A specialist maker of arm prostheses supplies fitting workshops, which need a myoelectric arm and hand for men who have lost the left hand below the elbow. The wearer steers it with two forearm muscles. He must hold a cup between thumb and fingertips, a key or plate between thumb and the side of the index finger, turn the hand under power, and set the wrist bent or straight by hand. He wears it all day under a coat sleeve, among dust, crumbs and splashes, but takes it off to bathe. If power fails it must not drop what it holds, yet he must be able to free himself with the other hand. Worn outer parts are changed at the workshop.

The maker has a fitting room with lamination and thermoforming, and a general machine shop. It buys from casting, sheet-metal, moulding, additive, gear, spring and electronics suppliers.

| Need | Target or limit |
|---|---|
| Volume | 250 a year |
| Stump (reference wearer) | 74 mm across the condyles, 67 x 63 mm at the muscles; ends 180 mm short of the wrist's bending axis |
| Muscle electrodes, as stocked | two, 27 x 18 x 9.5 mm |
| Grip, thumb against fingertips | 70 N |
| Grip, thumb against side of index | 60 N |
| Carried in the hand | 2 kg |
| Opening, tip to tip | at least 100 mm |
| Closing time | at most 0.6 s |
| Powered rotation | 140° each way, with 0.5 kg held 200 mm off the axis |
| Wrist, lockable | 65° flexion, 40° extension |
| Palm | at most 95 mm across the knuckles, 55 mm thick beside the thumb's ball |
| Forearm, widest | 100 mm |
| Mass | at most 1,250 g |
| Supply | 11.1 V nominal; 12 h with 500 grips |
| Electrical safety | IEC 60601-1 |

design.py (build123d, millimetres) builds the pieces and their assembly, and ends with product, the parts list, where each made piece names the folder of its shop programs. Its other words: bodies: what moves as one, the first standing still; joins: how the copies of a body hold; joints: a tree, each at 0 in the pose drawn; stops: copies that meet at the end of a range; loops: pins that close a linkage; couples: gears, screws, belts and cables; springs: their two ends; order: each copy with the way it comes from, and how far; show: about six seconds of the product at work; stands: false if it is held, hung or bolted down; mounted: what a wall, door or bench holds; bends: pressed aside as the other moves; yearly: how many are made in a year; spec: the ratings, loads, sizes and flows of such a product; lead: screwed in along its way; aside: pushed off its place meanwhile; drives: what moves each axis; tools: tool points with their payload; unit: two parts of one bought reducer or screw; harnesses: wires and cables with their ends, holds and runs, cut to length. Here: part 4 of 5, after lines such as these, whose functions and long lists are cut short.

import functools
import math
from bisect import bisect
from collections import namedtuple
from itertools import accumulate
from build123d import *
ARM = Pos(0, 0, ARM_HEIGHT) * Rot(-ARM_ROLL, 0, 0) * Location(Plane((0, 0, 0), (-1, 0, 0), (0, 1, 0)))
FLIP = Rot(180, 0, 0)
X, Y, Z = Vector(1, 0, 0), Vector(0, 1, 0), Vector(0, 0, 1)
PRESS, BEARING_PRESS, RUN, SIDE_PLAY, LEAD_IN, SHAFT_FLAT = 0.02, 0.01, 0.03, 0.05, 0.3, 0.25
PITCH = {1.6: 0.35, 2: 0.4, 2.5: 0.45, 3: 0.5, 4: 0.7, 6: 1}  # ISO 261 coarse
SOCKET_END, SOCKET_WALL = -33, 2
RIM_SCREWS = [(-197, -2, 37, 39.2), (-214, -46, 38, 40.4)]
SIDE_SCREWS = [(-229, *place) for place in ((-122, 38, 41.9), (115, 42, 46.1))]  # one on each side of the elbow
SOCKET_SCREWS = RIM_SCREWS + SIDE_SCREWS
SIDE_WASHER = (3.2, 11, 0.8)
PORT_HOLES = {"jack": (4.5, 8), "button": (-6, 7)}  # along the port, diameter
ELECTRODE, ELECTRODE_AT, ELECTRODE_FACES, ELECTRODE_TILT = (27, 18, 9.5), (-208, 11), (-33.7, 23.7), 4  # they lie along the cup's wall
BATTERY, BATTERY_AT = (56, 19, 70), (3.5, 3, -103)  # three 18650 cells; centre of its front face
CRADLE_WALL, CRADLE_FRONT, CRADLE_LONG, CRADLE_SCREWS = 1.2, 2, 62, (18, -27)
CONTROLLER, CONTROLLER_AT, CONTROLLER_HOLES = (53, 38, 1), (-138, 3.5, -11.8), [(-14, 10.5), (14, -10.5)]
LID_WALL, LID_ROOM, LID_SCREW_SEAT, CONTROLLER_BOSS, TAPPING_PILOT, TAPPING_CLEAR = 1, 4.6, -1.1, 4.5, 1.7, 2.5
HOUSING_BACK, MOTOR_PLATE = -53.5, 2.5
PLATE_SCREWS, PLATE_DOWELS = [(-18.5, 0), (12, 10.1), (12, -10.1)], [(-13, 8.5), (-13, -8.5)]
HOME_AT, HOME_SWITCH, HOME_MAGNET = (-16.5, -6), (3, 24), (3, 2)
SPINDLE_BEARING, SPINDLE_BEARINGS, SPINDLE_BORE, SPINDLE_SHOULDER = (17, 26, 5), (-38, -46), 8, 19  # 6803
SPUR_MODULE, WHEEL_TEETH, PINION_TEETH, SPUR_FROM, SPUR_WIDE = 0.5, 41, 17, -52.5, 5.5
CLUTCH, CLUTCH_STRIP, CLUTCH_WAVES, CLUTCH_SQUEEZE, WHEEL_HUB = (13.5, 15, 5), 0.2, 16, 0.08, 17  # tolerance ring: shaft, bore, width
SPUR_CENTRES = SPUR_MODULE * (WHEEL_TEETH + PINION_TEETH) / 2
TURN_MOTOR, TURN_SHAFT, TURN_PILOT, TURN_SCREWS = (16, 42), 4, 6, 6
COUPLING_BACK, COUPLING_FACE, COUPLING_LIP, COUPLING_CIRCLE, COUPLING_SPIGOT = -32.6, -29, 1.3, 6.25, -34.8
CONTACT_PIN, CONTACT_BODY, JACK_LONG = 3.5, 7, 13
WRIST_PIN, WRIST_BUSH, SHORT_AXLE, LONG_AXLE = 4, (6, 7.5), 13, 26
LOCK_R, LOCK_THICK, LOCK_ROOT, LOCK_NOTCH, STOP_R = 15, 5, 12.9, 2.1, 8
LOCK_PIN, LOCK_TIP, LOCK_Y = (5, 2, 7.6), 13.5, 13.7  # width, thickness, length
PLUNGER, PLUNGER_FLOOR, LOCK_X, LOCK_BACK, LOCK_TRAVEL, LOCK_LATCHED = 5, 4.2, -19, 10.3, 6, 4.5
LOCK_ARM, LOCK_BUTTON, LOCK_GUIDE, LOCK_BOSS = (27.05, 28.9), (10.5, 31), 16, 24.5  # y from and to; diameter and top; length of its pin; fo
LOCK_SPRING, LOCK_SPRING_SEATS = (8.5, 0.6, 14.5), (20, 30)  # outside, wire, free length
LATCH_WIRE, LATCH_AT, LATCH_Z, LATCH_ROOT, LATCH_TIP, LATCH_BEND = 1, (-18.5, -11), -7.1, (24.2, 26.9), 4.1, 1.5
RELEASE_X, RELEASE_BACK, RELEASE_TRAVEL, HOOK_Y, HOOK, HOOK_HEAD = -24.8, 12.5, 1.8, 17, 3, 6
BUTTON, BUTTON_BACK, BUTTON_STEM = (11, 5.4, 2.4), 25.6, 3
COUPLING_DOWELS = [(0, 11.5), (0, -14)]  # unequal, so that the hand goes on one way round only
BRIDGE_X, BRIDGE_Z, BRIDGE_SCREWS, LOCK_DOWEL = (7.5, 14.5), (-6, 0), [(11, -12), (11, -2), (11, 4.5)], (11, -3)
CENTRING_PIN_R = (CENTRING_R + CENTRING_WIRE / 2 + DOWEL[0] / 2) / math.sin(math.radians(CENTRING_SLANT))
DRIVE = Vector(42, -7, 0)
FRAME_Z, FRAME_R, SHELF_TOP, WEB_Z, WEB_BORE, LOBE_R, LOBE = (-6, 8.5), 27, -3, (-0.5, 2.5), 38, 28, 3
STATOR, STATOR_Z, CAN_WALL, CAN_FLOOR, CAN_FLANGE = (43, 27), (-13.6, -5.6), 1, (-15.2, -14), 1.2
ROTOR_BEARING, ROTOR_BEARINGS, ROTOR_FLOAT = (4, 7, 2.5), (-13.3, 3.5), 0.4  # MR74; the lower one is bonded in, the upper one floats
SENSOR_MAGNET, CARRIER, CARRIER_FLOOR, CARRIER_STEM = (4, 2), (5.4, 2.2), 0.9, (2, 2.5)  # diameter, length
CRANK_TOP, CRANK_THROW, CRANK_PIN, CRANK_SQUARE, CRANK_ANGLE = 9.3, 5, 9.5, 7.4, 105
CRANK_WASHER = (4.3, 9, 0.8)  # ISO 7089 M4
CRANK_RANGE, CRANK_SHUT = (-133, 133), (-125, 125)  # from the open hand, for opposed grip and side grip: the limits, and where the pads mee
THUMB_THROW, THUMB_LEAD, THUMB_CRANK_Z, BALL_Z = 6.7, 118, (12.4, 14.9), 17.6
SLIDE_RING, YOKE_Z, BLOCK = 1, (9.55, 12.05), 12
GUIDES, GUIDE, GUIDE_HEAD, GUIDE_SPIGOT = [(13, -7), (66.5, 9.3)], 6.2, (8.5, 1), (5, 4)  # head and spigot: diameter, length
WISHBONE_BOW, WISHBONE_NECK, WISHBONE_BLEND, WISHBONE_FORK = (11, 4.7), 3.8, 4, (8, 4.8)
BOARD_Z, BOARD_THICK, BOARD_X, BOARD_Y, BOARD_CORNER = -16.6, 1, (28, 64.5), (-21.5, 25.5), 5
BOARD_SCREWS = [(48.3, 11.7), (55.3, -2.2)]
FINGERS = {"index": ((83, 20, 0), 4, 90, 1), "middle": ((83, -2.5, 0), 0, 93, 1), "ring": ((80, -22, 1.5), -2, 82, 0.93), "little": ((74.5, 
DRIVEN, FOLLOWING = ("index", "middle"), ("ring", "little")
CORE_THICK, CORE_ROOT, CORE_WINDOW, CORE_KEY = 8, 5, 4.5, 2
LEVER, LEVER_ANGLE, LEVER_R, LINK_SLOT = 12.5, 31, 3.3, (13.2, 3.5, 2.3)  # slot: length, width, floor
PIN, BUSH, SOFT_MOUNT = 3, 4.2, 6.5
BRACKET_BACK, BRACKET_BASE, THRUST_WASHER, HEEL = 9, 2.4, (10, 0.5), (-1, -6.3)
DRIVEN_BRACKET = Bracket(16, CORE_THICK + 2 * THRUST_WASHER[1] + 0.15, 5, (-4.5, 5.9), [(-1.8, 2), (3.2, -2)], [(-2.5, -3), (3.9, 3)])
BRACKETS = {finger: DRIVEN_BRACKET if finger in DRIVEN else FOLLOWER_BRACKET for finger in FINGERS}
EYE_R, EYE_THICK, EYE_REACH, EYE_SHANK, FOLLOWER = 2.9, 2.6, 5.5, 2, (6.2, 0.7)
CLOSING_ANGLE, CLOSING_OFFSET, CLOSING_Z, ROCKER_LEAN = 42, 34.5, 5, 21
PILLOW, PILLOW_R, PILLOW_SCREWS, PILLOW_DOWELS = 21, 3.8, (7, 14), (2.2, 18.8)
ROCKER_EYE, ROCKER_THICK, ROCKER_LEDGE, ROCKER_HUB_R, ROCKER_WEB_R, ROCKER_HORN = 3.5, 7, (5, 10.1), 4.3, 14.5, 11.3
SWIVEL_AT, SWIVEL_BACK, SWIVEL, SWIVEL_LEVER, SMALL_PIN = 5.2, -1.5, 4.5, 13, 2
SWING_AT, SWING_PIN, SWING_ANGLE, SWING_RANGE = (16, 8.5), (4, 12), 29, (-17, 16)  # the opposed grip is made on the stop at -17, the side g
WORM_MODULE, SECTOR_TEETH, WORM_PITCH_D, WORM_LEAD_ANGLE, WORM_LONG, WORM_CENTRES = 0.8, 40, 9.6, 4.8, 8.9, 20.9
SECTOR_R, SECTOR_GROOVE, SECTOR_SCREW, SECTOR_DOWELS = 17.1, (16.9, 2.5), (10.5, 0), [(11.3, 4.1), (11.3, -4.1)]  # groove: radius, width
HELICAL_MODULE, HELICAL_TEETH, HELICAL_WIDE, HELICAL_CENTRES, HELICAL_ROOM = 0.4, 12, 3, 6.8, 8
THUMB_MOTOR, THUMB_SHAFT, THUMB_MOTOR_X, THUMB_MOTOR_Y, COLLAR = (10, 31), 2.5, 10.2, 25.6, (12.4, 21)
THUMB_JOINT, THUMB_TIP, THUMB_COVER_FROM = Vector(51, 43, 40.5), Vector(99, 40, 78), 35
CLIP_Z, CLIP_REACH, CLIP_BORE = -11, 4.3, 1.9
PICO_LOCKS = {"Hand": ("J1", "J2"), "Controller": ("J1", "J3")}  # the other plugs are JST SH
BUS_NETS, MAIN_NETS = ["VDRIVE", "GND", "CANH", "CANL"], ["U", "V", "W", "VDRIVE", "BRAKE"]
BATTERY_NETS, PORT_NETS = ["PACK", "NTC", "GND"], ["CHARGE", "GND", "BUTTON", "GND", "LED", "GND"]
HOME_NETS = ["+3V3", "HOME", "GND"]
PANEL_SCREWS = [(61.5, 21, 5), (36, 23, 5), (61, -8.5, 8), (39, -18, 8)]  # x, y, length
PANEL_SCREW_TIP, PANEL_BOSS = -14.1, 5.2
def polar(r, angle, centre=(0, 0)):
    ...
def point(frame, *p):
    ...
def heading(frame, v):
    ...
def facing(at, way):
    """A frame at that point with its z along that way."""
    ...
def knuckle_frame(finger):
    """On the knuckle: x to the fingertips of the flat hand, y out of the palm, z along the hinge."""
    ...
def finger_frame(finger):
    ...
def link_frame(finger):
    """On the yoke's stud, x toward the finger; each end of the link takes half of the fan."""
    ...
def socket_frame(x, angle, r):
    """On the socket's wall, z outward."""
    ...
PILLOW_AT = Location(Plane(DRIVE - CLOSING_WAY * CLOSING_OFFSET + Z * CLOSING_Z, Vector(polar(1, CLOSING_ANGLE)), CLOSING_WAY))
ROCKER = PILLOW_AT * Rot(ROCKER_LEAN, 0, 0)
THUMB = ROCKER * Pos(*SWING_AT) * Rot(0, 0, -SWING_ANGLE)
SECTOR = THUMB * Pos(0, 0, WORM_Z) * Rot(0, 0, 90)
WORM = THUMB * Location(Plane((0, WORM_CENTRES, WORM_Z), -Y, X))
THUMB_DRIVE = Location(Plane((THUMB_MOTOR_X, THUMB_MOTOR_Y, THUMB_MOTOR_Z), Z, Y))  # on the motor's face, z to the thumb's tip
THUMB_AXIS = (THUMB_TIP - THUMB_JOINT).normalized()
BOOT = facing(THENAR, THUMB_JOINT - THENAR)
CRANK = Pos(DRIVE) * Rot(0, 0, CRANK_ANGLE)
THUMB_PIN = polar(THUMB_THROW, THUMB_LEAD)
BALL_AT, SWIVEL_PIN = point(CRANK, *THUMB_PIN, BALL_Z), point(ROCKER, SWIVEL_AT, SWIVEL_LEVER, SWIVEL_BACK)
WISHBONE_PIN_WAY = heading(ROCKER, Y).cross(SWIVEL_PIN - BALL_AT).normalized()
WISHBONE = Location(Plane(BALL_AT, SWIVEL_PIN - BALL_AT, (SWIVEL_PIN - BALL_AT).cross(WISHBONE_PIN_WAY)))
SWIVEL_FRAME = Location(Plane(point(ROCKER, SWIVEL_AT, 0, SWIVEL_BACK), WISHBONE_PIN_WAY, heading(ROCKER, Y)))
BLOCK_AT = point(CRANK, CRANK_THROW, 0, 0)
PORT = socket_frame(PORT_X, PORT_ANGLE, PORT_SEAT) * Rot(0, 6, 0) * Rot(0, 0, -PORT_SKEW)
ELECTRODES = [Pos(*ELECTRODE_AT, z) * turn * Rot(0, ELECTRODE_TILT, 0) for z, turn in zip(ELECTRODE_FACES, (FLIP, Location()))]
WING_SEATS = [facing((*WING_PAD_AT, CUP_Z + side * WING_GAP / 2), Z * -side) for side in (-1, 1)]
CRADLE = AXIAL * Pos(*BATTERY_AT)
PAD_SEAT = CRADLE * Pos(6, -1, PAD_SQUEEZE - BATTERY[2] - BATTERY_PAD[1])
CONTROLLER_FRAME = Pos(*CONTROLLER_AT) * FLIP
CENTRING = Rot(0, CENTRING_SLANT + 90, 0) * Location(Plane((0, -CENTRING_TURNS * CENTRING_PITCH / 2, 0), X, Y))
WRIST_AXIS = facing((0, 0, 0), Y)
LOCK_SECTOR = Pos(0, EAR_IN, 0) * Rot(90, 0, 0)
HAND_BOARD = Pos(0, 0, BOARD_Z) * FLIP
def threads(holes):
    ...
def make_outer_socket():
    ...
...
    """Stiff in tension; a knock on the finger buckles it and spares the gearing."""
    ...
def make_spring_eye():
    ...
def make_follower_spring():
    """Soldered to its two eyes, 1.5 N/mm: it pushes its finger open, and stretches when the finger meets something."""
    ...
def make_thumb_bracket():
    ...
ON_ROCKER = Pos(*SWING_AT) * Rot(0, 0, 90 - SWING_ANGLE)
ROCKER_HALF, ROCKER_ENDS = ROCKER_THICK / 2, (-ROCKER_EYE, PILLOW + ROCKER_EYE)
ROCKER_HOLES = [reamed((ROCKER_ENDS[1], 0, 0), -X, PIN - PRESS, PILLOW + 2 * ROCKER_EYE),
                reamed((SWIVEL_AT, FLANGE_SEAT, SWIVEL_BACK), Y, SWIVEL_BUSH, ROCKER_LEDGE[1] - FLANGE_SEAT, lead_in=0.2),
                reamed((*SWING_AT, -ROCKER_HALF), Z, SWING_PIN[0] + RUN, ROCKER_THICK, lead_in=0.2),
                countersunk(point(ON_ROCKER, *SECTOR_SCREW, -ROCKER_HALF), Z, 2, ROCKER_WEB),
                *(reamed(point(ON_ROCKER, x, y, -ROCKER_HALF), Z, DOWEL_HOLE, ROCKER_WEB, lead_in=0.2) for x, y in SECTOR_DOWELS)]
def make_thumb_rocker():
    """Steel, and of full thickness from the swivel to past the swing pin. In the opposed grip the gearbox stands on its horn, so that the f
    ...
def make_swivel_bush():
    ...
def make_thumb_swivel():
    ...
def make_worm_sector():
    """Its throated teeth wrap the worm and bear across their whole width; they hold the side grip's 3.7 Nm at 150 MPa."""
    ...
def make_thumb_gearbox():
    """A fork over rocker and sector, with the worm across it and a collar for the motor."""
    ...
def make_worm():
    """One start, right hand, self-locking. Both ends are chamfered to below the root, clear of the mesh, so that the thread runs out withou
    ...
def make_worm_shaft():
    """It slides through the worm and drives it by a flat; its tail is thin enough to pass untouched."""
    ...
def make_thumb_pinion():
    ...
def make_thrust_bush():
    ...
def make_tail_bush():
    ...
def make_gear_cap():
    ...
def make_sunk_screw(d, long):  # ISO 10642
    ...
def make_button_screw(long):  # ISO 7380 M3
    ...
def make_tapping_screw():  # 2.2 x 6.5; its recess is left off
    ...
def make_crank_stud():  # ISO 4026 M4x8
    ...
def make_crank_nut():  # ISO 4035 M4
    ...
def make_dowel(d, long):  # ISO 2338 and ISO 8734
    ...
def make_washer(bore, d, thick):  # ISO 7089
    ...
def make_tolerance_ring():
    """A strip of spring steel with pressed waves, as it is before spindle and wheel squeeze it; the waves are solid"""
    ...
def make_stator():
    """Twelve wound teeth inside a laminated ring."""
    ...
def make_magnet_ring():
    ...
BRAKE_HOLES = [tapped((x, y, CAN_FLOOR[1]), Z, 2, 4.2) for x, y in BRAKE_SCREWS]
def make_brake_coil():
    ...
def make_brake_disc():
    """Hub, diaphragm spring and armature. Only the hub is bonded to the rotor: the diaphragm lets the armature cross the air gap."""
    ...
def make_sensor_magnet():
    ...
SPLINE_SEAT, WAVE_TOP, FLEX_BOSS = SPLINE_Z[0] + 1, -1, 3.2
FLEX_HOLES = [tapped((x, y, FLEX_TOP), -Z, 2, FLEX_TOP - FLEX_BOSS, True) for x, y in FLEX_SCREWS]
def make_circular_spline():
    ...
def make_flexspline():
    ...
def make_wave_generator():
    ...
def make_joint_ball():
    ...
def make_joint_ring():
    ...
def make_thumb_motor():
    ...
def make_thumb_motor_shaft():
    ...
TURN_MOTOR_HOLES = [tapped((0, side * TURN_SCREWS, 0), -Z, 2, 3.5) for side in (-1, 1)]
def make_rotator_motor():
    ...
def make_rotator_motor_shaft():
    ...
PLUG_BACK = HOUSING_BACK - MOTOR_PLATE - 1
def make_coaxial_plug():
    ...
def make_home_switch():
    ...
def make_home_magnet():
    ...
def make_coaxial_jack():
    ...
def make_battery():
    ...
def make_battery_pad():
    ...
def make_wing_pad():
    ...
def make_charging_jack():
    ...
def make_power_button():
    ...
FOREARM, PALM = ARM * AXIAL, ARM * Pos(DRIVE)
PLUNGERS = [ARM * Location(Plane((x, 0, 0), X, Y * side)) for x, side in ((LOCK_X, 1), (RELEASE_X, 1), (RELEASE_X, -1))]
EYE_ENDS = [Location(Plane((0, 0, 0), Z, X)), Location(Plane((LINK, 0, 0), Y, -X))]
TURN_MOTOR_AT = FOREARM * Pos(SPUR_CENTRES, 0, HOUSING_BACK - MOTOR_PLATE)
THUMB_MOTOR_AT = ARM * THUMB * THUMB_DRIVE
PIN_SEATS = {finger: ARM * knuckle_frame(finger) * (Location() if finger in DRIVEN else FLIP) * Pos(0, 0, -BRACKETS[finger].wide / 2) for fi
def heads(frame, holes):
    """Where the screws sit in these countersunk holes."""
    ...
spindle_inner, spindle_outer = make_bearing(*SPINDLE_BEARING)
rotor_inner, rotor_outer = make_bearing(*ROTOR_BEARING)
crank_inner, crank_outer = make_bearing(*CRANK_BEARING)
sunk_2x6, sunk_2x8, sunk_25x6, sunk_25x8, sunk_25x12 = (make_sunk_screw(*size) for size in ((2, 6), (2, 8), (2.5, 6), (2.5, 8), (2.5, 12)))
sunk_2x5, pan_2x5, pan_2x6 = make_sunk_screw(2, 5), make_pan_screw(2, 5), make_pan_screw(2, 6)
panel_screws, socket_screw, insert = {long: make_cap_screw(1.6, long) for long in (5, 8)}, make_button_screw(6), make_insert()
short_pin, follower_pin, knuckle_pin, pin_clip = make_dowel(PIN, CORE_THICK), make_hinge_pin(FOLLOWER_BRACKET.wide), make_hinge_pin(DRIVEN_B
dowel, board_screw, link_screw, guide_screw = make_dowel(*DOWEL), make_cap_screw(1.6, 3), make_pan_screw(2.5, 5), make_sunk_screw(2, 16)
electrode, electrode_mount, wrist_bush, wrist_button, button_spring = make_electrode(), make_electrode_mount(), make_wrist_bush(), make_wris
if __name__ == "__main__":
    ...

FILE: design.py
    release_plunger, release_hook, yoke_guide, board_post = make_release_plunger(), make_release_hook(), make_yoke_guide(), make_board_post()
    knuckle_bracket, follower_bracket, thrust_washer = make_knuckle_bracket(), make_follower_bracket(), make_thrust_washer()
    pivot_bush, knuckle_mount, post_bush = make_pivot_bush(), make_knuckle_mount(), make_post_bush()
    pull_link, link_bush, link_cable, spring_eye, follower_spring = make_pull_link(), make_link_bush(), make_link_cable(), make_spring_eye(), make_follower_spring()
    assembly = Compound(children=[
        ARM * make_outer_socket(),  # Outer socket-1
        ARM * make_inner_socket(),  # Inner socket-1
        *[ARM * at * make_wing_pad() for at in WING_SEATS],  # Wing pad
        *[ARM * socket_frame(x, angle, inner) * insert for x, angle, inner, _ in SOCKET_SCREWS],  # Socket insert
        *[ARM * socket_frame(x, angle, seat) * socket_screw for x, angle, _, seat in RIM_SCREWS],  # Rim screw
        *[ARM * socket_frame(x, angle, seat) * make_washer(*SIDE_WASHER) for x, angle, _, seat in SIDE_SCREWS],  # Side washer
        *[ARM * socket_frame(x, angle, seat + SIDE_WASHER[2]) * make_button_screw(8) for x, angle, _, seat in SIDE_SCREWS],  # Side screw
        *[ARM * at * electrode for at in ELECTRODES],  # Electrode
        *[ARM * at * electrode_mount for at in ELECTRODES],  # Electrode mount
        ARM * PORT * make_port_housing(),  # Port housing-1
        ARM * PORT * Pos(PORT_HOLES["jack"][0], 0) * make_charging_jack(),  # Charging jack-1
        ARM * PORT * Pos(PORT_HOLES["button"][0], 0) * make_power_button(),  # Power button-1
        ARM * CRADLE * make_battery_cradle(),  # Battery cradle-1
        ARM * CRADLE * make_battery(),  # Battery-1

        ARM * PAD_SEAT * make_battery_pad(),  # Battery pad-1
        *[ARM * CRADLE * Pos(0, y) * FLIP * make_tapping_screw() for y in CRADLE_SCREWS],  # Cradle screw
        ARM * CONTROLLER_FRAME * make_controller_board(),  # Controller board-1
        ARM * CONTROLLER_FRAME * make_controller_lid(),  # Controller lid-1
        *[ARM * CONTROLLER_FRAME * Pos(x, y, LID_SCREW_SEAT) * FLIP * make_tapping_screw() for x, y in CONTROLLER_HOLES],  # Lid screw
        FOREARM * make_socket_ring(),  # Socket ring-1
        FOREARM * make_rotator_housing(),  # Rotator housing-1
        *[at * sunk_2x8 for at in heads(FOREARM, ROTATOR_HOLES)],  # Rotator screw
        *[FOREARM * Pos(0, 0, z) * spindle_outer for z in SPINDLE_BEARINGS],  # Spindle bearing outer
        *[FOREARM * Pos(0, 0, z) * spindle_inner for z in SPINDLE_BEARINGS],  # Spindle bearing inner
        FOREARM * make_bearing_spacer(),  # Bearing spacer-1
        FOREARM * make_spindle(),  # Spindle-1
        FOREARM * Pos(0, 0, CLUTCH_TO - CLUTCH[2]) * make_tolerance_ring(),  # Tolerance ring-1
        FOREARM * make_rotator_wheel(),  # Rotator wheel-1
        FOREARM * Pos(0, 0, HOUSING_BACK) * make_motor_plate(),  # Motor plate-1
        *[FOREARM * Pos(x, y, HOUSING_BACK - MOTOR_PLATE) * FLIP * pan_2x6 for x, y in PLATE_SCREWS],  # Motor plate screw
        *[FOREARM * Pos(x, y, HOUSING_BACK - 2) * dowel for x, y in PLATE_DOWELS],  # Motor plate dowel
        FOREARM * Pos(*HOME_AT, SOCKET_END) * make_home_switch(),  # Home switch-1
        FOREARM * Pos(*HOME_AT, COUPLING_BACK) * make_home_magnet(),  # Home magnet-1
        TURN_MOTOR_AT * make_rotator_motor(),  # Rotator motor-1
        TURN_MOTOR_AT * make_rotator_motor_shaft(),  # Rotator motor shaft-1
        *[at * sunk_2x5 for at in heads(FOREARM * Pos(0, 0, HOUSING_BACK), MOTOR_PLATE_HOLES)],  # Rotator motor screw
        FOREARM * Pos(SPUR_CENTRES, 0, SPUR_FROM + SPUR_WIDE / 2) * make_rotator_pinion(),  # Rotator pinion-1
        FOREARM * make_coaxial_plug(),  # Coaxial plug-1
        FOREARM * make_coupling_plate(),  # Coupling plate-1
        *[at * sunk_25x8 for at in heads(FOREARM, COUPLING_HOLES)],  # Coupling screw
        FOREARM * make_wrist_fork(),  # Wrist fork-1
        FOREARM * Pos(0, 0, COUPLING_FACE) * make_coaxial_jack(),  # Coaxial jack-1
        *[FOREARM * Pos(x, y, COUPLING_BACK) * short_pin for x, y in COUPLING_DOWELS],  # Coupling dowel
        PLUNGERS[0] * make_lock_plunger(),  # Lock plunger-1
        *[at * release_plunger for at in PLUNGERS[1:]],  # Release plunger
        *[at * Pos(0, 0, PLUNGER_FLOOR) * button_spring for at in PLUNGERS[1:]],  # Button spring
        *[at * Pos(0, 0, BUTTON_BACK) * wrist_button for at in PLUNGERS[1:]],  # Wrist button
        *[FOREARM * Pos(side * HOOK_Y, 0, HOOK_UNDER) * FLIP * release_hook for side in (1, -1)],  # Release hook
        ARM * Location(Plane((-LOCK_TIP, LOCK_Y, 0), Y, -X)) * make_lock_pin(),  # Lock pin-1
        ARM * make_lock_button(),  # Lock button-1
        ARM * WRIST_AXIS * Pos(0, 0, LOCK_BUTTON[1] - 1 - LOCK_GUIDE) * make_dowel(SMALL_PIN, LOCK_GUIDE),  # Lock button pin-1
        ARM * WRIST_AXIS * Pos(0, 0, LOCK_SPRING_SEATS[0]) * make_lock_spring(),  # Lock spring-1
        ARM * Pos(*LATCH_AT, LATCH_Z) * make_latch_wire(),  # Latch wire-1
        ARM * facing((-STOP_R, FORK_SIDE, 0), -Y) * short_pin,  # Stop pin-1
        ARM * WRIST_AXIS * make_short_wrist_axle(),  # Short wrist axle-1
        ARM * facing((0, -FORK_SIDE, 0), Y) * make_dowel(WRIST_PIN, LONG_AXLE),  # Long wrist axle-1
        ARM * CENTRING * make_centring_spring(),  # Centring spring-1
        ARM * WRIST_AXIS * make_spring_sleeve(),  # Spring sleeve-1
        *[ARM * facing((-CENTRING_PIN_R, side * KNUCKLE_SIDE, 0), Y * -side) * dowel for side in (1, -1)],  # Centring pin
        ARM * make_wrist_knuckle(),  # Wrist knuckle-1
        *[ARM * facing((0, side * KNUCKLE_GAP, 0), Y * side) * wrist_bush for side in (1, -1)],  # Wrist bush
        ARM * LOCK_SECTOR * make_lock_sector(),  # Lock sector-1
        ARM * LOCK_SECTOR * Pos(*LOCK_DOWEL, 0.5) * short_pin,  # Lock sector dowel-1
        *[at * sunk_25x12 for at in heads(ARM, WRIST_KNUCKLE_HOLES)],  # Wrist screw
        ARM * make_palm_frame(),  # Palm frame-1
        PALM * make_motor_can(),  # Motor can-1
        *[ARM * Pos(x, y, FRAME_Z[0] - CAN_FLANGE) * FLIP * pan_2x5 for x, y in CAN_SCREWS],  # Can screw
        PALM * make_stator(),  # Stator-1
        PALM * make_magnet_ring(),  # Magnet ring-1
        PALM * make_rotor_shaft(),  # Rotor shaft-1
        *[PALM * Pos(0, 0, z) * rotor_outer for z in ROTOR_BEARINGS],  # Rotor bearing outer
        *[PALM * Pos(0, 0, z) * rotor_inner for z in ROTOR_BEARINGS],  # Rotor bearing inner
        PALM * make_brake_coil(),  # Brake coil-1
        PALM * make_brake_disc(),  # Brake disc-1
        *[at * sunk_2x5 for at in heads(PALM, CAN_HOLES)],  # Brake screw
        PALM * Pos(0, 0, ROTOR_ENDS[0]) * FLIP * make_magnet_carrier(),  # Magnet carrier-1
        PALM * Pos(0, 0, ROTOR_ENDS[0] - CARRIER_FLOOR) * FLIP * make_sensor_magnet(),  # Sensor magnet-1
        PALM * make_circular_spline(),  # Circular spline-1
        ARM * CRANK * make_flexspline(),  # Flexspline-1
        PALM * make_wave_generator(),  # Wave generator-1
        *[PALM * Pos(x, y, SPLINE_SEAT) * FLIP * sunk_2x6 for x, y in SPLINE_SCREWS],  # Spline screw
        *[PALM * Pos(hole.at.X, hole.at.Y, WAVE_TOP) * pan_2x6 for hole in ROTOR_HOLES],  # Wave screw
        ARM * CRANK * make_crank_disc(),  # Crank disc-1
        *[at * sunk_2x6 for at in heads(ARM * CRANK, CRANK_HOLES)],  # Flexspline screw
        PALM * Pos(0, 0, CRANK_BEARING_Z) * crank_outer,  # Crank bearing outer-1
        PALM * Pos(0, 0, CRANK_BEARING_Z) * crank_inner,  # Crank bearing inner-1
        PALM * Pos(0, 0, FRAME_Z[1]) * make_slide_ring(),  # Slide ring-1
        ARM * Pos(*RING_SCREW, GUARD_SEAT) * make_sunk_screw(2, 12),  # Slide ring screw-1
        ARM * make_yoke_plate(),  # Yoke plate-1
        *[ARM * Pos(x, y, GUIDE_FROM) * yoke_guide for x, y in GUIDES],  # Yoke guide
        ARM * make_palm_guard(),  # Palm guard-1
        *[ARM * Pos(x, y, GUARD_SEAT) * guide_screw for x, y in GUIDES],  # Guide screw
        ARM * Pos(BLOCK_AT + Z * YOKE_Z[0]) * make_slide_block(),  # Slide block-1
        ARM * CRANK * make_thumb_crank(),  # Thumb crank-1
        ARM * CRANK * Pos(CRANK_THROW, 0, THUMB_CRANK_Z[1] + CRANK_WASHER[2] + 2.1) * make_crank_stud(),  # Crank stud-1
        ARM * CRANK * Pos(CRANK_THROW, 0, THUMB_CRANK_Z[1]) * make_washer(*CRANK_WASHER),  # Crank washer-1
        ARM * CRANK * Pos(CRANK_THROW, 0, THUMB_CRANK_Z[1] + CRANK_WASHER[2]) * make_crank_nut(),  # Crank nut-1
        ARM * CRANK * Pos(*THUMB_PIN, THUMB_CRANK_Z[0]) * make_ball_stud(),  # Ball stud-1
        ARM * Pos(BALL_AT) * make_joint_ball(),  # Joint ball-1
        ARM * WISHBONE * make_joint_ring(),  # Joint ring-1
        ARM * WISHBONE * make_thumb_wishbone(),  # Thumb wishbone-1
        ARM * facing(SWIVEL_PIN - WISHBONE_PIN_WAY * WISHBONE_FORK[0] / 2, WISHBONE_PIN_WAY) * make_dowel(SMALL_PIN, WISHBONE_FORK[0]),  # Wishbone pin-1
        *[ARM * knuckle_frame(finger) * knuckle_bracket for finger in DRIVEN],  # Knuckle bracket
        *[ARM * knuckle_frame(finger) * follower_bracket for finger in FOLLOWING],  # Follower bracket
        *[at * sunk_2x6 for finger in FINGERS for at in heads(ARM * knuckle_frame(finger), bracket_holes(BRACKETS[finger]))],  # Bracket screw
        *[ARM * knuckle_frame(finger) * facing((2.2 - BRACKET_BACK, *p), -X) * dowel for finger in DRIVEN for p in DRIVEN_BRACKET.dowels],  # Bracket dowel
        *[PIN_SEATS[finger] * knuckle_pin for finger in DRIVEN],  # Knuckle pin
        *[PIN_SEATS[finger] * follower_pin for finger in FOLLOWING],  # Follower pin
        *[PIN_SEATS[finger] * Pos(0, 0, BRACKETS[finger].wide + 1.5 * SIDE_PLAY) * Rot(0, 0, 180) * pin_clip for finger in FINGERS],  # Pin clip
        *[ARM * knuckle_frame(finger) * turn * Pos(0, 0, CORE_THICK / 2 + SIDE_PLAY) * thrust_washer for finger in DRIVEN for turn in (Location(), FLIP)],  # Thrust washer
        *[ARM * finger_frame(finger) * pivot_bush for finger in FINGERS],  # Pivot bush
        *[ARM * PILLOW_AT * facing((s, 0, 0), X) * pivot_bush for s in (CORE_THICK / 2, PILLOW - CORE_THICK / 2)],  # Pivot bush
        *[ARM * finger_frame(finger) * knuckle_mount for finger in FINGERS],  # Knuckle mount
        *[ARM * finger_frame(finger) * Pos(*polar(LEVER, LEVER_ANGLE), -CORE_THICK / 2) * short_pin for finger in FINGERS],  # Link pin
        *[ARM * Pos(*LINK_POSTS[finger][:2], POST_TOP) * link_screw for finger in DRIVEN],  # Link screw
        *[ARM * Pos(*LINK_POSTS[finger][:2], POST_TOP) * pan_2x5 for finger in FOLLOWING],  # Follower screw
        *[ARM * link_frame(finger) * pull_link for finger in DRIVEN],  # Pull link
        *[ARM * link_frame(finger) * link_cable for finger in DRIVEN],  # Link cable
        *[ARM * link_frame(finger) * post_bush for finger in DRIVEN],  # Post bush
        *[ARM * link_frame(finger) * LINK_END * link_bush for finger in DRIVEN],  # Link bush
        *[ARM * link_frame(finger) * end * spring_eye for finger in FOLLOWING for end in EYE_ENDS],  # Spring eye
        *[ARM * link_frame(finger) * EYE_ENDS[0] * Pos(0, 0, EYE_REACH) * follower_spring for finger in FOLLOWING],  # Follower spring
        ARM * finger_frame("index") * make_index_core(),  # Index core-1
        ARM * finger_frame("middle") * make_middle_core(),  # Middle core-1
        ARM * finger_frame("ring") * make_ring_core(),  # Ring core-1
        ARM * finger_frame("little") * make_little_core(),  # Little core-1
        ARM * finger_frame("index") * make_index_cover(),  # Index cover-1
        ARM * finger_frame("middle") * make_middle_cover(),  # Middle cover-1
        ARM * finger_frame("ring") * make_ring_cover(),  # Ring cover-1
        ARM * finger_frame("little") * make_little_cover(),  # Little cover-1
        ARM * finger_frame("index") * make_index_sleeve(),  # Index sleeve-1
        ARM * finger_frame("middle") * make_middle_sleeve(),  # Middle sleeve-1
        ARM * finger_frame("ring") * make_ring_sleeve(),  # Ring sleeve-1
        ARM * finger_frame("little") * make_little_sleeve(),  # Little sleeve-1
        ARM * PILLOW_AT * make_thumb_bracket(),  # Thumb bracket-1
        *[at * sunk_25x6 for at in heads(ARM, FRAME_HOLES)],  # Thumb bracket screw
        *[ARM * PILLOW_AT * facing((s, FRAME_Z[0] - CLOSING_Z, 0), Y) * dowel for s in PILLOW_DOWELS],  # Thumb bracket dowel
        ARM * ROCKER * make_thumb_rocker(),  # Thumb rocker-1
        ARM * ROCKER * facing((ROCKER_ENDS[0], 0, 0), X) * make_dowel(PIN, PILLOW + 2 * ROCKER_EYE),  # Rocker axle-1
        ARM * SWIVEL_FRAME * make_thumb_swivel(),  # Thumb swivel-1
        ARM * SWIVEL_FRAME * make_swivel_bush(),  # Swivel bush-1
        ARM * SECTOR * make_worm_sector(),  # Worm sector-1
        *[at * sunk_2x6 for at in heads(ARM * ROCKER, ROCKER_HOLES)],  # Sector screw
        *[ARM * ROCKER * ON_ROCKER * Pos(x, y, 0.1 - ROCKER_HALF) * dowel for x, y in SECTOR_DOWELS],  # Sector dowel
        ARM * THUMB * make_thumb_gearbox(),  # Thumb gearbox-1
        ARM * THUMB * Pos(0, 0, -SWING_PIN[1] / 2) * make_dowel(*SWING_PIN),  # Swing pin-1
        ARM * WORM * make_worm(),  # Worm-1
        ARM * WORM * make_worm_shaft(),  # Worm shaft-1
        ARM * WORM * make_thrust_bush(),  # Thrust bush-1
        ARM * WORM * FLIP * make_tail_bush(),  # Tail bush-1
        ARM * WORM * make_gear_cap(),  # Gear cap-1
        THUMB_MOTOR_AT * Pos(0, 0, WORM_CENTRES - THUMB_MOTOR_Y) * Rot(0, 0, 180 / HELICAL_TEETH) * make_thumb_pinion(),  # Thumb pinion-1
        THUMB_MOTOR_AT * make_thumb_motor(),  # Thumb motor-1
        THUMB_MOTOR_AT * Rot(0, 0, 180 / HELICAL_TEETH) * make_thumb_motor_shaft(),  # Thumb motor shaft-1
        THUMB_MOTOR_AT * make_thumb_core(),  # Thumb core-1
        THUMB_MOTOR_AT * make_thumb_cover(),  # Thumb cover-1
        heads(THUMB_MOTOR_AT, [THUMB_SCREW])[0] * sunk_2x5,  # Thumb screw-1
        *[ARM * Pos(x, y) * board_post for x, y in BOARD_POSTS],  # Board post
        ARM * Pos(*BOARD_POSTS[1], CLIP_Z) * make_cable_clip(),  # Cable clip-1
        ARM * HAND_BOARD * make_hand_board(),  # Hand board-1
        *[ARM * Pos(x, y, BOARD_Z - BOARD_THICK) * FLIP * board_screw for x, y in BOARD_SCREWS],  # Board screw
        ARM * make_palm_shell(),  # Palm shell-1
        ARM * make_wrist_bellows(),  # Wrist bellows-1
        ARM * BOOT * make_thumb_bellows(),  # Thumb bellows-1
        ARM * make_back_panel(),  # Back panel-1
        *[ARM * Pos(x, y, PANEL_SCREW_TIP - long) * FLIP * panel_screws[long] for x, y, long in PANEL_SCREWS[:2]],  # Short panel screw
        *[ARM * Pos(x, y, PANEL_SCREW_TIP - long) * FLIP * panel_screws[long] for x, y, long in PANEL_SCREWS[2:]],  # Long panel screw
    ])


# ---- The product
def at(*p, frame=Location()):
    return [round(v, 4) for v in point(ARM * frame, *p)]


def way(v, frame=Location()):
    return [round(c, 6) for c in heading(ARM * frame, Vector(v))]


def copies(name, *numbers):
    return [f"{name}-{k}" for k in (numbers or (1,))]


def every(name, count):
    return copies(name, *range(1, count + 1))


def one(*names):
    return [f"{name}-1" for name in names]


def made(material, finish, *names, **more):
    return {name: {"folder": name.lower().replace(" ", "_"), "material": material, "finish": finish, **more} for name in names}


def bought(what, *names, **more):
    return {name: {"bought": what, **more} for name in names}


def put(names, v=None, travel=20, frame=Location()):
    step = {"put": [names] if isinstance(names, str) else names}
    return step if v is None else {**step, "from": way(v, frame), "travel": travel}


def led(name, *moves, frame=Location()):
    return {"put": [name], "path": [way(move, frame) for move in moves]}


def group(name, *steps):
    return {"group": name, "steps": list(steps)}


def bearing(name, k=1):
    return [f"{name} bearing outer-{k}", f"{name} bearing inner-{k}"]


def release(k):
    return [f"Release plunger-{k}", f"Release hook-{k}", f"Wrist button-{k}"]


def joint(name, kind, on, moves, frame, p, axis, span=None, **more):
    return {"name": name, "type": kind, "on": on, "moves": moves, "at": at(*p, frame=frame), "axis": way(axis, frame), **({"range": span} if span else {}), **more}


def finger_steps(k, finger):
    name, frame = finger.title(), finger_frame(finger)
    if finger in DRIVEN:
        link = [put(f"Post bush-{k}"), {"put": [f"Link cable-{k}"], "in_place": "wound"}, put(f"Link bush-{k}", Y, 8, link_frame(finger)),
                put(f"Pull link-{k}", Z, 10)]
    else:
        link = [put(f"Follower spring-{k - 2}"), put(f"Spring eye-{2 * k - 5}", -X, 6, link_frame(finger)), put(f"Spring eye-{2 * k - 4}", X, 6, link_frame(finger))]
    return [group(f"{finger} link", *link),
            group(finger, put(f"{name} core-1"), put(f"{name} cover-1", X, 100, frame), put(f"Knuckle mount-{k}", Z, 12, frame), put(f"Pivot bush-{k}", Z, 12, frame),
                  put(f"@{finger} link", -X, 15), put(f"Link pin-{k}", Z, 12, frame))]


def knuckle_steps(k, side):
    """side: from where the knuckle's pin goes in."""
    finger = NUMBERED[k - 1][1]
    screws, frame = put(copies("Bracket screw", 2 * k - 1, 2 * k), X), knuckle_frame(finger)
    clip = put(f"Pin clip-{k}", X, 10)
    lowered = led(f"@{finger}", Z * 4.5, X * 40, frame=link_frame(finger))
    if finger in DRIVEN:
        return [put(copies("Bracket dowel", 2 * k - 1, 2 * k), X), put(f"Knuckle bracket-{k}", X), screws, lowered,
                put(copies("Thrust washer", 2 * k - 1, 2 * k), X), put(f"Knuckle pin-{k}", Z * side, 20, frame), clip, put(f"Link screw-{k}", Z, 10)]
    return [put(f"Follower bracket-{k - 2}", X), screws, lowered, put(f"Follower pin-{k - 2}", Z * side, 17, frame), clip, put(f"Follower screw-{k - 2}", Z, 10)]


ALLOY, BRONZE, STEEL, STAINLESS = "aluminium 7075-T6", "phosphor bronze", "alloy steel 42CrMo4", "stainless steel 303"  # the 42CrMo4 comes quenched and tempered
SKIN, WHITE, GREY = "#d3cfb9 plastic", "#f4f2ec paint", "#6f6f68 plastic"
MAIN_MOTOR = "frameless flat brushless motor 43 x 8, 12 V 30 W, 55 mNm, 5000 rpm"
REDUCER = "strain wave reducer, flat component set size 14, 100:1"
HOLDING_BRAKE = "permanent-magnet holding brake 19 x 7, 12 V 2 W, 0.045 Nm"  # it just holds the 70 N grip, and slips when a dead hand is prised open
TURN_GEARMOTOR = "DC gear motor 16 x 42, 12 V 6 W, 157:1, 0.65 Nm, 4 mm shaft on ball races, with backstop and encoder"
THUMB_GEARMOTOR = "DC gear motor 10 x 31, 12 V 1.5 W, 64:1, 70 mNm, with encoder"
ROLLER_BEARING = "crossed roller bearing 40 x 51 x 5"
ROD_BEARING = "spherical plain bearing 3 x 8 x 4"
ORIGIN, LINK_PLAY = (0, 0, 0), [-2.5, 2.5]

GRIP_FORCE, FINGER_PAD, THUMB_PAD = 70, 80, THUMB_TIP - THUMB_AXIS * 15
SIDE_GRIP_FORCE, SIDE_PAD, KEY_PAD, KEY_WAY = 60, (67, -5, -8), (10, 83.5, 14), (0.47, -0.15, -0.87)
GRIP_RANGE = [angle - CRANK_ANGLE for angle in CRANK_RANGE]
NUMBERED = list(enumerate(FINGERS, 1))


def motor_nets(motor):
    return [f"{motor}+", f"{motor}-", "+3V3", "GND", f"{motor}_A", f"{motor}_B"]


def electrode_nets(k):
    return ["+3V3", f"EMG{k}", "GND"]


def lead(copy, p, out, frame=Location(), by="lead"):
    return {"on": copy, "by": by, "at": at(*p, frame=frame), "out": way(Vector(out).normalized(), frame)}


def wires(nets, size, colours, amps, to="unit", first=1):
    """From the plug's pins to a unit; amps: of the first wires, the others carry signals."""
    return [[net, f"plug.{first + k}", f"{to}.{k + 1}", f"AWG{size} flex {colour}", amps[k] if k < len(amps) else 0.02] for k, (net, colour) in enumerate(zip(nets, colours.split()))]


def harness(name, after, board, ref, units, runs, cores, **holds):
    runs = [[at(*stop) if isinstance(stop, tuple) else stop for stop in run] for run in runs]
    if name in TWISTED:
        runs = [{"via": run, "cover": "twisted"} for run in runs]
    plug = {"board": f"{board} board-1", "ref": ref, "keyed": "label", "amps": 3 if ref in PICO_LOCKS[board] else 1, "fitted_in_place": name in THREADED}
    return {"name": name, "after": after, "ends": {"plug": plug, **units}, "holds": holds, "runs": runs, "wires": cores}


def stowed(x0, x1, first, last, r):
    """Points of a flat coil round the forearm's axis, between two angles from Y toward Z."""
    turn = [polar(r, first + (last - first) * k / 8) for k in range(9)]
    return [(x0 + (x1 - x0) * k / 8, y + 2, 0.8 * z) for k, (y, z) in enumerate(turn)]


BUS_COLOURS, MOTOR_COLOURS = "red black yellow green", "red white blue black yellow green"
TWISTED = ("Socket bus", "Rotator lead", "Home lead")
THREADED = ("Wrist bus", "Main drive leads")  # their crimped wires pass the fork and the can's floor before the housing goes on
# Rails. PACK: the battery, 11.1 V, through a slow 2.5 A fuse to VBAT.
#   CHARGE: 0.8 A from an isolated medical charger. It feeds and wakes the processor, which locks the drives out and lets it on to VBAT only while the cells' voltage and temperature allow;
#   short pulses first wake a pack whose protection has cut off.
#   VDRIVE: VBAT behind a switch that needs the controller's +3V3; 1 A while moving, 2.5 A for the half second of a grip.
#   The main motor's phases then carry 3.5 A. Battery, bus and phases have Pico-Lock plugs, which bear 3 A without end.
#   +3V3: a step-down converter on each board, 0.1 A. The controller's is fed from VBAT or CHARGE, and enabled by the button's controller or the charger.
# Button: a short press switches on or off. Held for 3 s it is the emergency release, which opens the hand whatever the electrodes say; held for 6 s it cuts all, whatever the firmware does.
#   Closing is refused below 9.9 V, so that the battery always has an opening left.
# Main motor: MP6536 bridge, and brake: low-side switch, both on hand board J2. The rotor's angle is read on that board.
# Thumb motor and encoder: DRV8871, hand board J3. Rotator motor and encoder: DRV8871, controller J4.
# Zeros: the rotator's Hall sensor is on controller J7; grip and thumb find theirs on their stops, at low current.
# Electrodes: controller J5, J6. Battery and thermistor: J1. Charging socket, button and its LED: J2. LED and beeper warn of a low battery.
# J2 has seven ways, the last one empty, so that the port's plug and the rotator's six-way plug can't be swapped.
# The bus runs from controller J3 through the coaxial rotary plug to hand board J1.
# The rotator's three leads reach out of the socket's mouth, are plugged in there, and coil up ahead of the battery.
HARNESSES = [
    harness("Battery lead", "Battery-1", "Controller", "J1", {"unit": lead("Battery-1", (22, 0, -BATTERY[2]), -Z, CRADLE)},
            [["plug", 55, (-154, 32, -12), (-168, 34, -11), (-178, 30, -3), "unit"]], wires(BATTERY_NETS, 26, "red white black", (1, 0.02, 1))),
    harness("Socket bus", "@rotator", "Controller", "J3", {"unit": lead("Coaxial plug-1", (PLUG_BACK, 0, 0), -X)},
            [["plug", 235, (-100, -2, -16), *stowed(-92, -76, 235, -140, 26), (-74, -10, 0), "unit"]], wires(BUS_NETS, 26, BUS_COLOURS, (1, 1))),
    harness("Rotator lead", "@rotator", "Controller", "J4", {"unit": lead("Rotator motor-1", (-95, SPUR_CENTRES + TURN_MOTOR[0] / 2, 0), Y)},
            [["plug", 205, (-100, 12, -15), (-84, 8, -16), *stowed(-78, -88, 240, 30, 20), (-88, 30, 5), "unit"]], wires(motor_nets("TURN"), 28, MOTOR_COLOURS, (0.5, 0.5))),
    harness("Home lead", "@rotator", "Controller", "J7", {"unit": lead("Home switch-1", (SOCKET_END - HOME_SWITCH[1], *HOME_AT), -X)},
            [["plug", 235, (-98, -10, -19), (-82, -4, -22), *stowed(-72, -66, -60, 150, 25), "unit"]], wires(HOME_NETS, 30, "red white black", ())),
    harness("Port lead", "Controller board-1", "Controller", "J2",
            {name: {**lead(copy, (PORT_HOLES[name][0], 0, 1), -Z, PORT, "solder"), "pitch": 1.3} for name, copy in zip(PORT_HOLES, one("Charging jack", "Power button"))},
            [["plug", 80, (-128, 29, -21), (-112, 30, -14), (-128, 33, -7), "jack"], ["plug", 85, (-142, 28, -25), (-160, 14, -32), (-166, 26, -20), "button"]],
            wires(PORT_NETS[:2], 28, "red black", (0.8, 0.8), "jack") + wires(PORT_NETS[2:], 28, "white grey yellow black", (), "button", 3)),
    *(harness(f"Electrode lead {k}", "@port", "Controller", f"J{k + 4}", {"unit": lead(f"Electrode-{k}", (9, 0, ELECTRODE[2]), (1, 0, 1), ELECTRODES[k - 1])},
              [["plug", 115, *route, "unit"]], wires(electrode_nets(k), 30, "red white black", ()))
      for k, route in ((1, [(-172, -6, -16), (-160, -14, -28), (-165, 4, -37), (-185, 12, -40)]), (2, [(-174, 2, -11), (-177, -8, 2), (-172, -8, 20), (-166, 8, 26), (-185, 12, 28)]))),
    harness("Wrist bus", "Hand board-1", "Hand", "J1", {"unit": lead("Coaxial jack-1", (COUPLING_FACE + JACK_LONG, 0, 0), X)},
            [["plug", 62, (16, 4, -15), (8, 2, -12), (0, 1, -11), (-7, 0.5, -8), (-10, 0, -3), "unit"]], wires(BUS_NETS, 26, BUS_COLOURS, (1, 1))),
    harness("Main drive leads", "Hand board-1", "Hand", "J2",
            {"motor": lead("Stator-1", (-STATOR[0] / 2, 0, STATOR_LEAD_Z), -X, Pos(DRIVE)), "brake": lead("Brake coil-1", (*BRAKE_LEAD, CAN_FLOOR[1]), (-1, 0, -2), Pos(DRIVE))},
            [["plug", 22, (19, -9, -19), (15, -8, -15), "motor"], ["plug", 23, (22, -12, -18), (25, -14, -16), (30, -10, -15.9), "brake"]],
            wires(MAIN_NETS[:3], 26, "brown orange yellow", (1, 1, 1), "motor") + wires(MAIN_NETS[3:], 26, "red blue", (0.17, 0.17), "brake", 4)),
    harness("Thumb lead", "Hand board-1", "Hand", "J3", {"unit": lead("Thumb motor-1", (-THUMB_MOTOR[0] / 2, 0, THUMB_LEAD_AT), (-1, 0, -1), THUMB * THUMB_DRIVE)},
            [["plug", 33, (20, 16, -16), (24, 24, -11), "clip", 63, (43, 31, -6), (41, 37, 8), (40, 44, 20), "collar", 21, "unit"]],
            wires(motor_nets("THUMB"), 32, MOTOR_COLOURS, (0.15, 0.15)),
            clip={"by": "Cable clip-1", "at": at(0, CLIP_REACH, CLIP_Z, frame=Pos(*BOARD_POSTS[1])), "along": way(X)},
            collar={"tie": "Thumb gearbox-1", "at": at(THUMB_WIRE_X, 0, THUMB_TIE, frame=THUMB * THUMB_DRIVE), "along": way(Y, THUMB)}),
]

product = {
    "name": "Below-elbow myoelectric prosthesis with a two-drive hand",
    "yearly": 250,
    "pieces": {
        **made("PA12", WHITE, "Outer socket", "Back panel"),
        **made("PA12", GREY, "Inner socket", "Port housing", "Battery cradle", "Controller lid", "Wrist button", "Spring sleeve"),
        **made("PA12", "white plastic", "Ring core", "Little core", "Thumb core", "Cable clip"),
        **made("silicone", SKIN, "Palm shell", "Wrist bellows", "Thumb bellows", "Index cover", "Middle cover", "Ring cover", "Little cover", "Thumb cover", "Electrode mount"),
        **made("silicone", SKIN, *(f"{finger.title()} sleeve" for finger in FINGERS), flexible=True),
        **made("TPU", "#e6e0c8 plastic", "Pull link", "Knuckle mount"),
        **made(ALLOY, "anodised aluminium", "Socket ring", "Rotator housing", "Motor plate", "Coupling plate", "Wrist fork", "Wrist knuckle", "Palm frame", "Motor can", "Crank disc",
               "Yoke plate", "Knuckle bracket", "Follower bracket", "Index core", "Middle core", "Thumb bracket", "Thumb gearbox", "Gear cap", "Board post",
               "Lock button", "Bearing spacer", "Palm guard", "Magnet carrier"),
        **made(STEEL, "blackened steel", "Spindle", "Rotator pinion", "Lock sector", "Rotor shaft", "Thumb crank", "Worm", "Worm shaft",
               "Release hook", "Lock pin", "Short wrist axle", "Ball stud", "Thumb swivel", "Thumb wishbone", "Thumb rocker", "Rotator wheel"),
        **made(STAINLESS, "stainless steel", "Lock plunger", "Release plunger"),
        **made(BRONZE, "bronze", "Wrist bush", "Pivot bush", "Link bush", "Post bush", "Thrust bush", "Tail bush", "Swivel bush", "Thrust washer", "Slide block", "Slide ring", "Yoke guide",
               "Spring eye", "Worm sector", "Thumb pinion"),
        **made("spring steel", "steel", "Centring spring", "Button spring", "Lock spring", "Follower spring"),
        **made("spring steel", "steel", "Latch wire", flexible=True),
        **made("FR4", "green plastic", "Hand board", "Controller board"),
        **bought(MAIN_MOTOR, "Stator", finish="copper", material="steel", grams=42),
        **bought(MAIN_MOTOR, "Magnet ring", finish="blackened steel", material="steel", grams=7),
        **bought(HOLDING_BRAKE, "Brake coil", finish="zinc steel", material="steel", grams=9, threads=threads(BRAKE_HOLES)),
        **bought(HOLDING_BRAKE, "Brake disc", finish="steel", material="steel", grams=2.3),
        **bought(REDUCER, "Circular spline", finish="steel", material="steel", grams=31),
        **bought(REDUCER, "Flexspline", finish="steel", material="steel", grams=11, threads=threads(FLEX_HOLES)),
        **bought(REDUCER, "Wave generator", finish="steel", material="steel", grams=18),
        **bought(TURN_GEARMOTOR, "Rotator motor", finish="steel", material="steel", grams=40, threads=threads(TURN_MOTOR_HOLES)),
        **bought(TURN_GEARMOTOR, "Rotator motor shaft", finish="steel", material="steel", grams=1),
        **bought(THUMB_GEARMOTOR, "Thumb motor", finish="steel", material="steel", grams=13),
        **bought(THUMB_GEARMOTOR, "Thumb motor shaft", finish="steel", material="steel", grams=0.3),
        **bought("encoder magnet 4 x 2, NdFeB N42SH, diametrically magnetised", "Sensor magnet", finish="chrome", material="steel", grams=0.2),
        **bought("tolerance ring 13.5 x 15 x 5, torque limiter that slips at 2.2 Nm", "Tolerance ring", finish="steel", material="spring steel", grams=0.4, flexible=True),
        **bought("self-adhesive closed-cell foam pad 16 x 4, skin grade", "Wing pad", finish="grey rubber", material="foam", grams=0.1),
        **bought("MAGNET 3x2", "Home magnet"),
        **bought("Hall sensor in a barrel 3 x 24, 3.3 V, with leads", "Home switch", finish="black plastic", material="plastic", grams=0.5),
        **bought("self-adhesive rubber bumper 12 x 2", "Battery pad", finish="black rubber", material="rubber", grams=0.3),
        **bought("BEARING 6803", "Spindle bearing outer", "Spindle bearing inner"),
        **bought("ball bearing MR74ZZ 4 x 7 x 2.5", "Rotor bearing outer", "Rotor bearing inner", finish="steel", material="steel"),
        **bought(ROLLER_BEARING, "Crank bearing outer", finish="steel", material="steel", grams=19),
        **bought(ROLLER_BEARING, "Crank bearing inner", finish="steel", material="steel", grams=9),
        **bought(ROD_BEARING, "Joint ball", "Joint ring", finish="steel", material="steel", grams=0.5),
        **bought("endless steel cable loop, 7 x 19, 1.2 mm, breaks at 1950 N", "Link cable", finish="steel", material="steel", grams=0.35),
        **bought("lithium-ion battery 3S 18650, 11.1 V 1500 mAh, with protection and thermistor", "Battery", finish="black plastic", material="plastic", grams=143),
        **bought("myoelectric electrode with amplifier and gain adjuster, 27 x 18 x 9.5, 3.3 V", "Electrode", finish="#b9a58c plastic", material="plastic", grams=4.5),
        **bought("magnetic charging socket 8 mm, 2-pole, 15 V 2 A", "Charging jack", finish="dark grey plastic", material="plastic", grams=1.5),
        **bought("sealed momentary push button 7 mm with LED, 24 V 0.1 A", "Power button", finish="black plastic", material="plastic", grams=1),
        **bought("coaxial rotary plug, 4-pole, 24 V 4 A", "Coaxial plug", finish="gold", material="brass", grams=5,
                 threads=[{"male": True, "d": 6, "pitch": PITCH[6], "from": [0, 0, HOUSING_BACK], "to": [0, 0, PLUG_BACK]}]),
        **bought("coaxial rotary socket with sliding contacts, 4-pole, 24 V 4 A", "Coaxial jack", finish="black plastic", material="plastic", grams=1.5),
        **bought("ISO10642 M2x5", "Rotator motor screw", "Brake screw", "Thumb screw"),
        **bought("ISO10642 M2x6", "Spline screw", "Flexspline screw", "Bracket screw", "Sector screw"),
        **bought("ISO10642 M2x8", "Rotator screw"),
        **bought("ISO10642 M2x12", "Slide ring screw"),
        **bought("ISO10642 M2x16", "Guide screw"),
        **bought("ISO10642 M2.5x6", "Thumb bracket screw"),
        **bought("ISO10642 M2.5x8", "Coupling screw"),
        **bought("ISO10642 M2.5x12", "Wrist screw"),
        **bought("ISO7045 M2x5", "Can screw", "Follower screw"),
        **bought("ISO7045 M2.5x5", "Link screw"),
        **bought("ISO4762 M1.6x3", "Board screw"),
        **bought("ISO7045 M2x6", "Motor plate screw", "Wave screw"),
        **bought("ISO4762 M1.6x5", "Short panel screw", finish="blackened steel"),
        **bought("ISO4762 M1.6x8", "Long panel screw", finish="blackened steel"),
        **bought("ISO7380 M3x6", "Rim screw", finish="blackened steel"),
        **bought("ISO7380 M3x8", "Side screw", finish="stainless steel"),
        **bought("wide washer 3.2 x 11 x 0.8", "Side washer", finish="stainless steel", material="stainless steel"),
        **bought("INSERT M3x4", "Socket insert"),
        **bought("TAPPING 2.2x6.5", "Cradle screw", "Lid screw"),
        **bought("ISO4026 M4x8", "Crank stud"),
        **bought("ISO7089 M4", "Crank washer"),
        **bought("ISO4035 M4", "Crank nut"),
        **bought("hardened dowel pin ISO 8734, 2 x 6", "Motor plate dowel", "Centring pin", "Bracket dowel", "Thumb bracket dowel", "Sector dowel", finish="steel", material="steel"),
        **bought("hardened dowel pin ISO 8734, 2 x 8", "Wishbone pin", finish="steel", material="steel"),
        **bought("hardened dowel pin ISO 8734, 2 x 16", "Lock button pin", finish="steel", material="steel"),
        **bought("hardened dowel pin ISO 8734, 3 x 8", "Stop pin", "Lock sector dowel", finish="steel", material="steel"),
        **bought("hardened dowel pin ISO 8734, 4 x 12", "Swing pin", finish="steel", material="steel"),
        **bought("hardened hinge pin with head and groove, 3 g6 x 13", "Follower pin", finish="steel", material="steel"),
        **bought("hardened hinge pin with head and groove, 3 g6 x 16", "Knuckle pin", finish="steel", material="steel"),
        **bought("DIN6799 2.3", "Pin clip", flexible=True),
        **bought("hardened dowel pin ISO 8734, 3 x 28", "Rocker axle", finish="steel", material="steel"),
        **bought("ISO2338 3x8", "Coupling dowel", "Link pin"),
        **bought("ISO2338 4x26", "Long wrist axle"),
    },
    "bodies": {
        "socket": one("Outer socket"),
        "rotator pinion": one("Rotator pinion", "Rotator motor shaft"),
        "wrist": [*one("Spindle", "Tolerance ring", "Rotator wheel", "Bearing spacer", "Coupling plate", "Home magnet", "Wrist fork", "Coaxial jack", "Stop pin", "Short wrist axle", "Long wrist axle",
                       "Centring spring", "Spring sleeve", "Lock spring", "Wrist bellows"),
                  *every("Spindle bearing inner", 2), *every("Coupling screw", 4), *every("Coupling dowel", 2), *every("Button spring", 2)],
        "lock": one("Lock plunger", "Lock pin", "Lock button", "Lock button pin", "Latch wire"),
        **{f"release {k}": release(k) for k in (1, 2)},
        "hand": [*one("Palm frame", "Wrist knuckle", "Lock sector", "Lock sector dowel", "Motor can", "Stator", "Rotor bearing outer", "Brake coil", "Circular spline",
                      "Crank bearing outer", "Slide ring", "Slide ring screw", "Palm guard", "Thumb bracket", "Cable clip", "Hand board", "Palm shell", "Back panel"),
                 *every("Wrist bush", 2), *every("Centring pin", 2), *every("Wrist screw", 3), *every("Can screw", 3), *every("Brake screw", 2), *every("Spline screw", 6),
                 *every("Yoke guide", 2), *every("Guide screw", 2), *every("Knuckle bracket", 2), *every("Follower bracket", 2), *every("Bracket screw", 8),
                 *every("Bracket dowel", 4), *every("Knuckle pin", 2), *every("Follower pin", 2), *every("Thrust washer", 4), *copies("Pivot bush", 5, 6),
                 *every("Thumb bracket screw", 2), *every("Thumb bracket dowel", 2), *every("Board post", 2), *every("Board screw", 2), *every("Short panel screw", 2),
                 *every("Long panel screw", 2), *every("Pin clip", 4)],
        "rotor": [*one("Rotor shaft", "Magnet ring", "Brake disc", "Magnet carrier", "Sensor magnet", "Wave generator"), *every("Rotor bearing inner", 2), *every("Wave screw", 4)],
        "crank": [*one("Crank disc", "Flexspline", "Crank bearing inner", "Thumb crank", "Crank stud", "Crank washer", "Crank nut", "Ball stud", "Joint ball"),
                  "Rotor bearing outer-2", *every("Flexspline screw", 5)],
        "yoke": [*one("Yoke plate"), *every("Link screw", 2), *every("Follower screw", 2)],
        "block": one("Slide block"),
        **{finger: [*one(f"{finger.title()} core", f"{finger.title()} cover", f"{finger.title()} sleeve"), f"Pivot bush-{k}", f"Knuckle mount-{k}", f"Link pin-{k}"] for k, finger in NUMBERED},
        **{f"{finger} link": [f"Pull link-{k}", f"Link cable-{k}", f"Post bush-{k}", f"Link bush-{k}"] for k, finger in enumerate(DRIVEN, 1)},
        **{f"{finger} link": [f"Follower spring-{k}", *copies("Spring eye", 2 * k - 1, 2 * k)] for k, finger in enumerate(FOLLOWING, 1)},
        "rocker": [*one("Thumb rocker", "Rocker axle", "Worm sector", "Swivel bush", "Sector screw"), *every("Sector dowel", 2)],
        "swivel": one("Thumb swivel"),
        "wishbone": one("Thumb wishbone", "Wishbone pin", "Joint ring"),
        "thumb": one("Thumb gearbox", "Swing pin", "Gear cap", "Thumb motor", "Thumb core", "Thumb cover", "Thumb screw", "Thumb bellows", "Thrust bush", "Tail bush"),
        "worm": one("Worm", "Worm shaft"),
        "thumb pinion": one("Thumb pinion", "Thumb motor shaft"),
    },
    # Machine screws, the crank nut and the two hooks are set with threadlocker, which isn't listed
    # Of the press joins, the socket inserts are melted in, and the two bellows, electrodes and knuckle mounts hold by their stretch or squeeze
    "joins": [
        *([*one(a, b), "glue"] for a, b in (("Socket ring", "Outer socket"), ("Port housing", "Outer socket"), ("Charging jack", "Port housing"), ("Power button", "Port housing"),
                                            ("Wrist bellows", "Palm shell"), ("Gear cap", "Thumb gearbox"), ("Coaxial jack", "Wrist fork"), ("Lock pin", "Lock plunger"),
                                            ("Stator", "Motor can"), ("Magnet ring", "Rotor shaft"), ("Brake disc", "Rotor shaft"), ("Magnet carrier", "Rotor shaft"),
                                            ("Crank stud", "Crank disc"), ("Thumb motor", "Thumb gearbox"), ("Sensor magnet", "Magnet carrier"),
                                            ("Rotator pinion", "Rotator motor shaft"), ("Thumb pinion", "Thumb motor shaft"), ("Wishbone pin", "Thumb wishbone"),
                                            ("Latch wire", "Lock button"), ("Rotor bearing outer", "Motor can"), ("Worm", "Worm shaft"), ("Battery pad", "Inner socket"),
                                            ("Home switch", "Rotator housing"), ("Home magnet", "Coupling plate"), ("Lock button pin", "Lock button"))),
        *([*one(a, b), "press"] for a, b in (("Stop pin", "Wrist fork"), ("Short wrist axle", "Wrist fork"), ("Long wrist axle", "Wrist fork"), ("Lock button", "Lock plunger"),
                                             ("Wrist bush", "Lock sector"), ("Lock sector dowel", "Wrist knuckle"),
                                             ("Crank bearing outer", "Palm frame"), ("Crank bearing inner", "Crank disc"), ("Ball stud", "Thumb crank"), ("Joint ball", "Ball stud"),
                                             ("Joint ring", "Thumb wishbone"), ("Rocker axle", "Thumb rocker"), ("Swivel bush", "Thumb rocker"), ("Swing pin", "Thumb gearbox"),
                                             ("Thrust bush", "Thumb gearbox"), ("Tail bush", "Thumb gearbox"), ("Wrist bellows", "Wrist fork"), ("Thumb bellows", "Thumb cover"),
                                             ("Tolerance ring", "Spindle"), ("Tolerance ring", "Rotator wheel"))),
        ["Battery-1", "Battery cradle-1", "snap"], ["Back panel-1", "Palm shell-1", "snap"], ["Cable clip-1", "Board post-2", "glue"], ["Thumb cover-1", "Thumb core-1", "overmould"],
        *([f"{a}-{k}", f"{b}-1", "press"] for k in (1, 2) for a, b in (("Spindle bearing outer", "Rotator housing"), ("Spindle bearing inner", "Spindle"), ("Coupling dowel", "Wrist fork"),
                                                                      ("Wrist bush", "Wrist knuckle"), ("Rotor bearing inner", "Rotor shaft"))),
        *([f"{a}-{k}", f"{b}-1", "glue"] for k in (1, 2) for a, b in (("Motor plate dowel", "Rotator housing"), ("Thumb bracket dowel", "Palm frame"), ("Centring pin", "Wrist knuckle"),
                                                                     ("Sector dowel", "Worm sector"))),
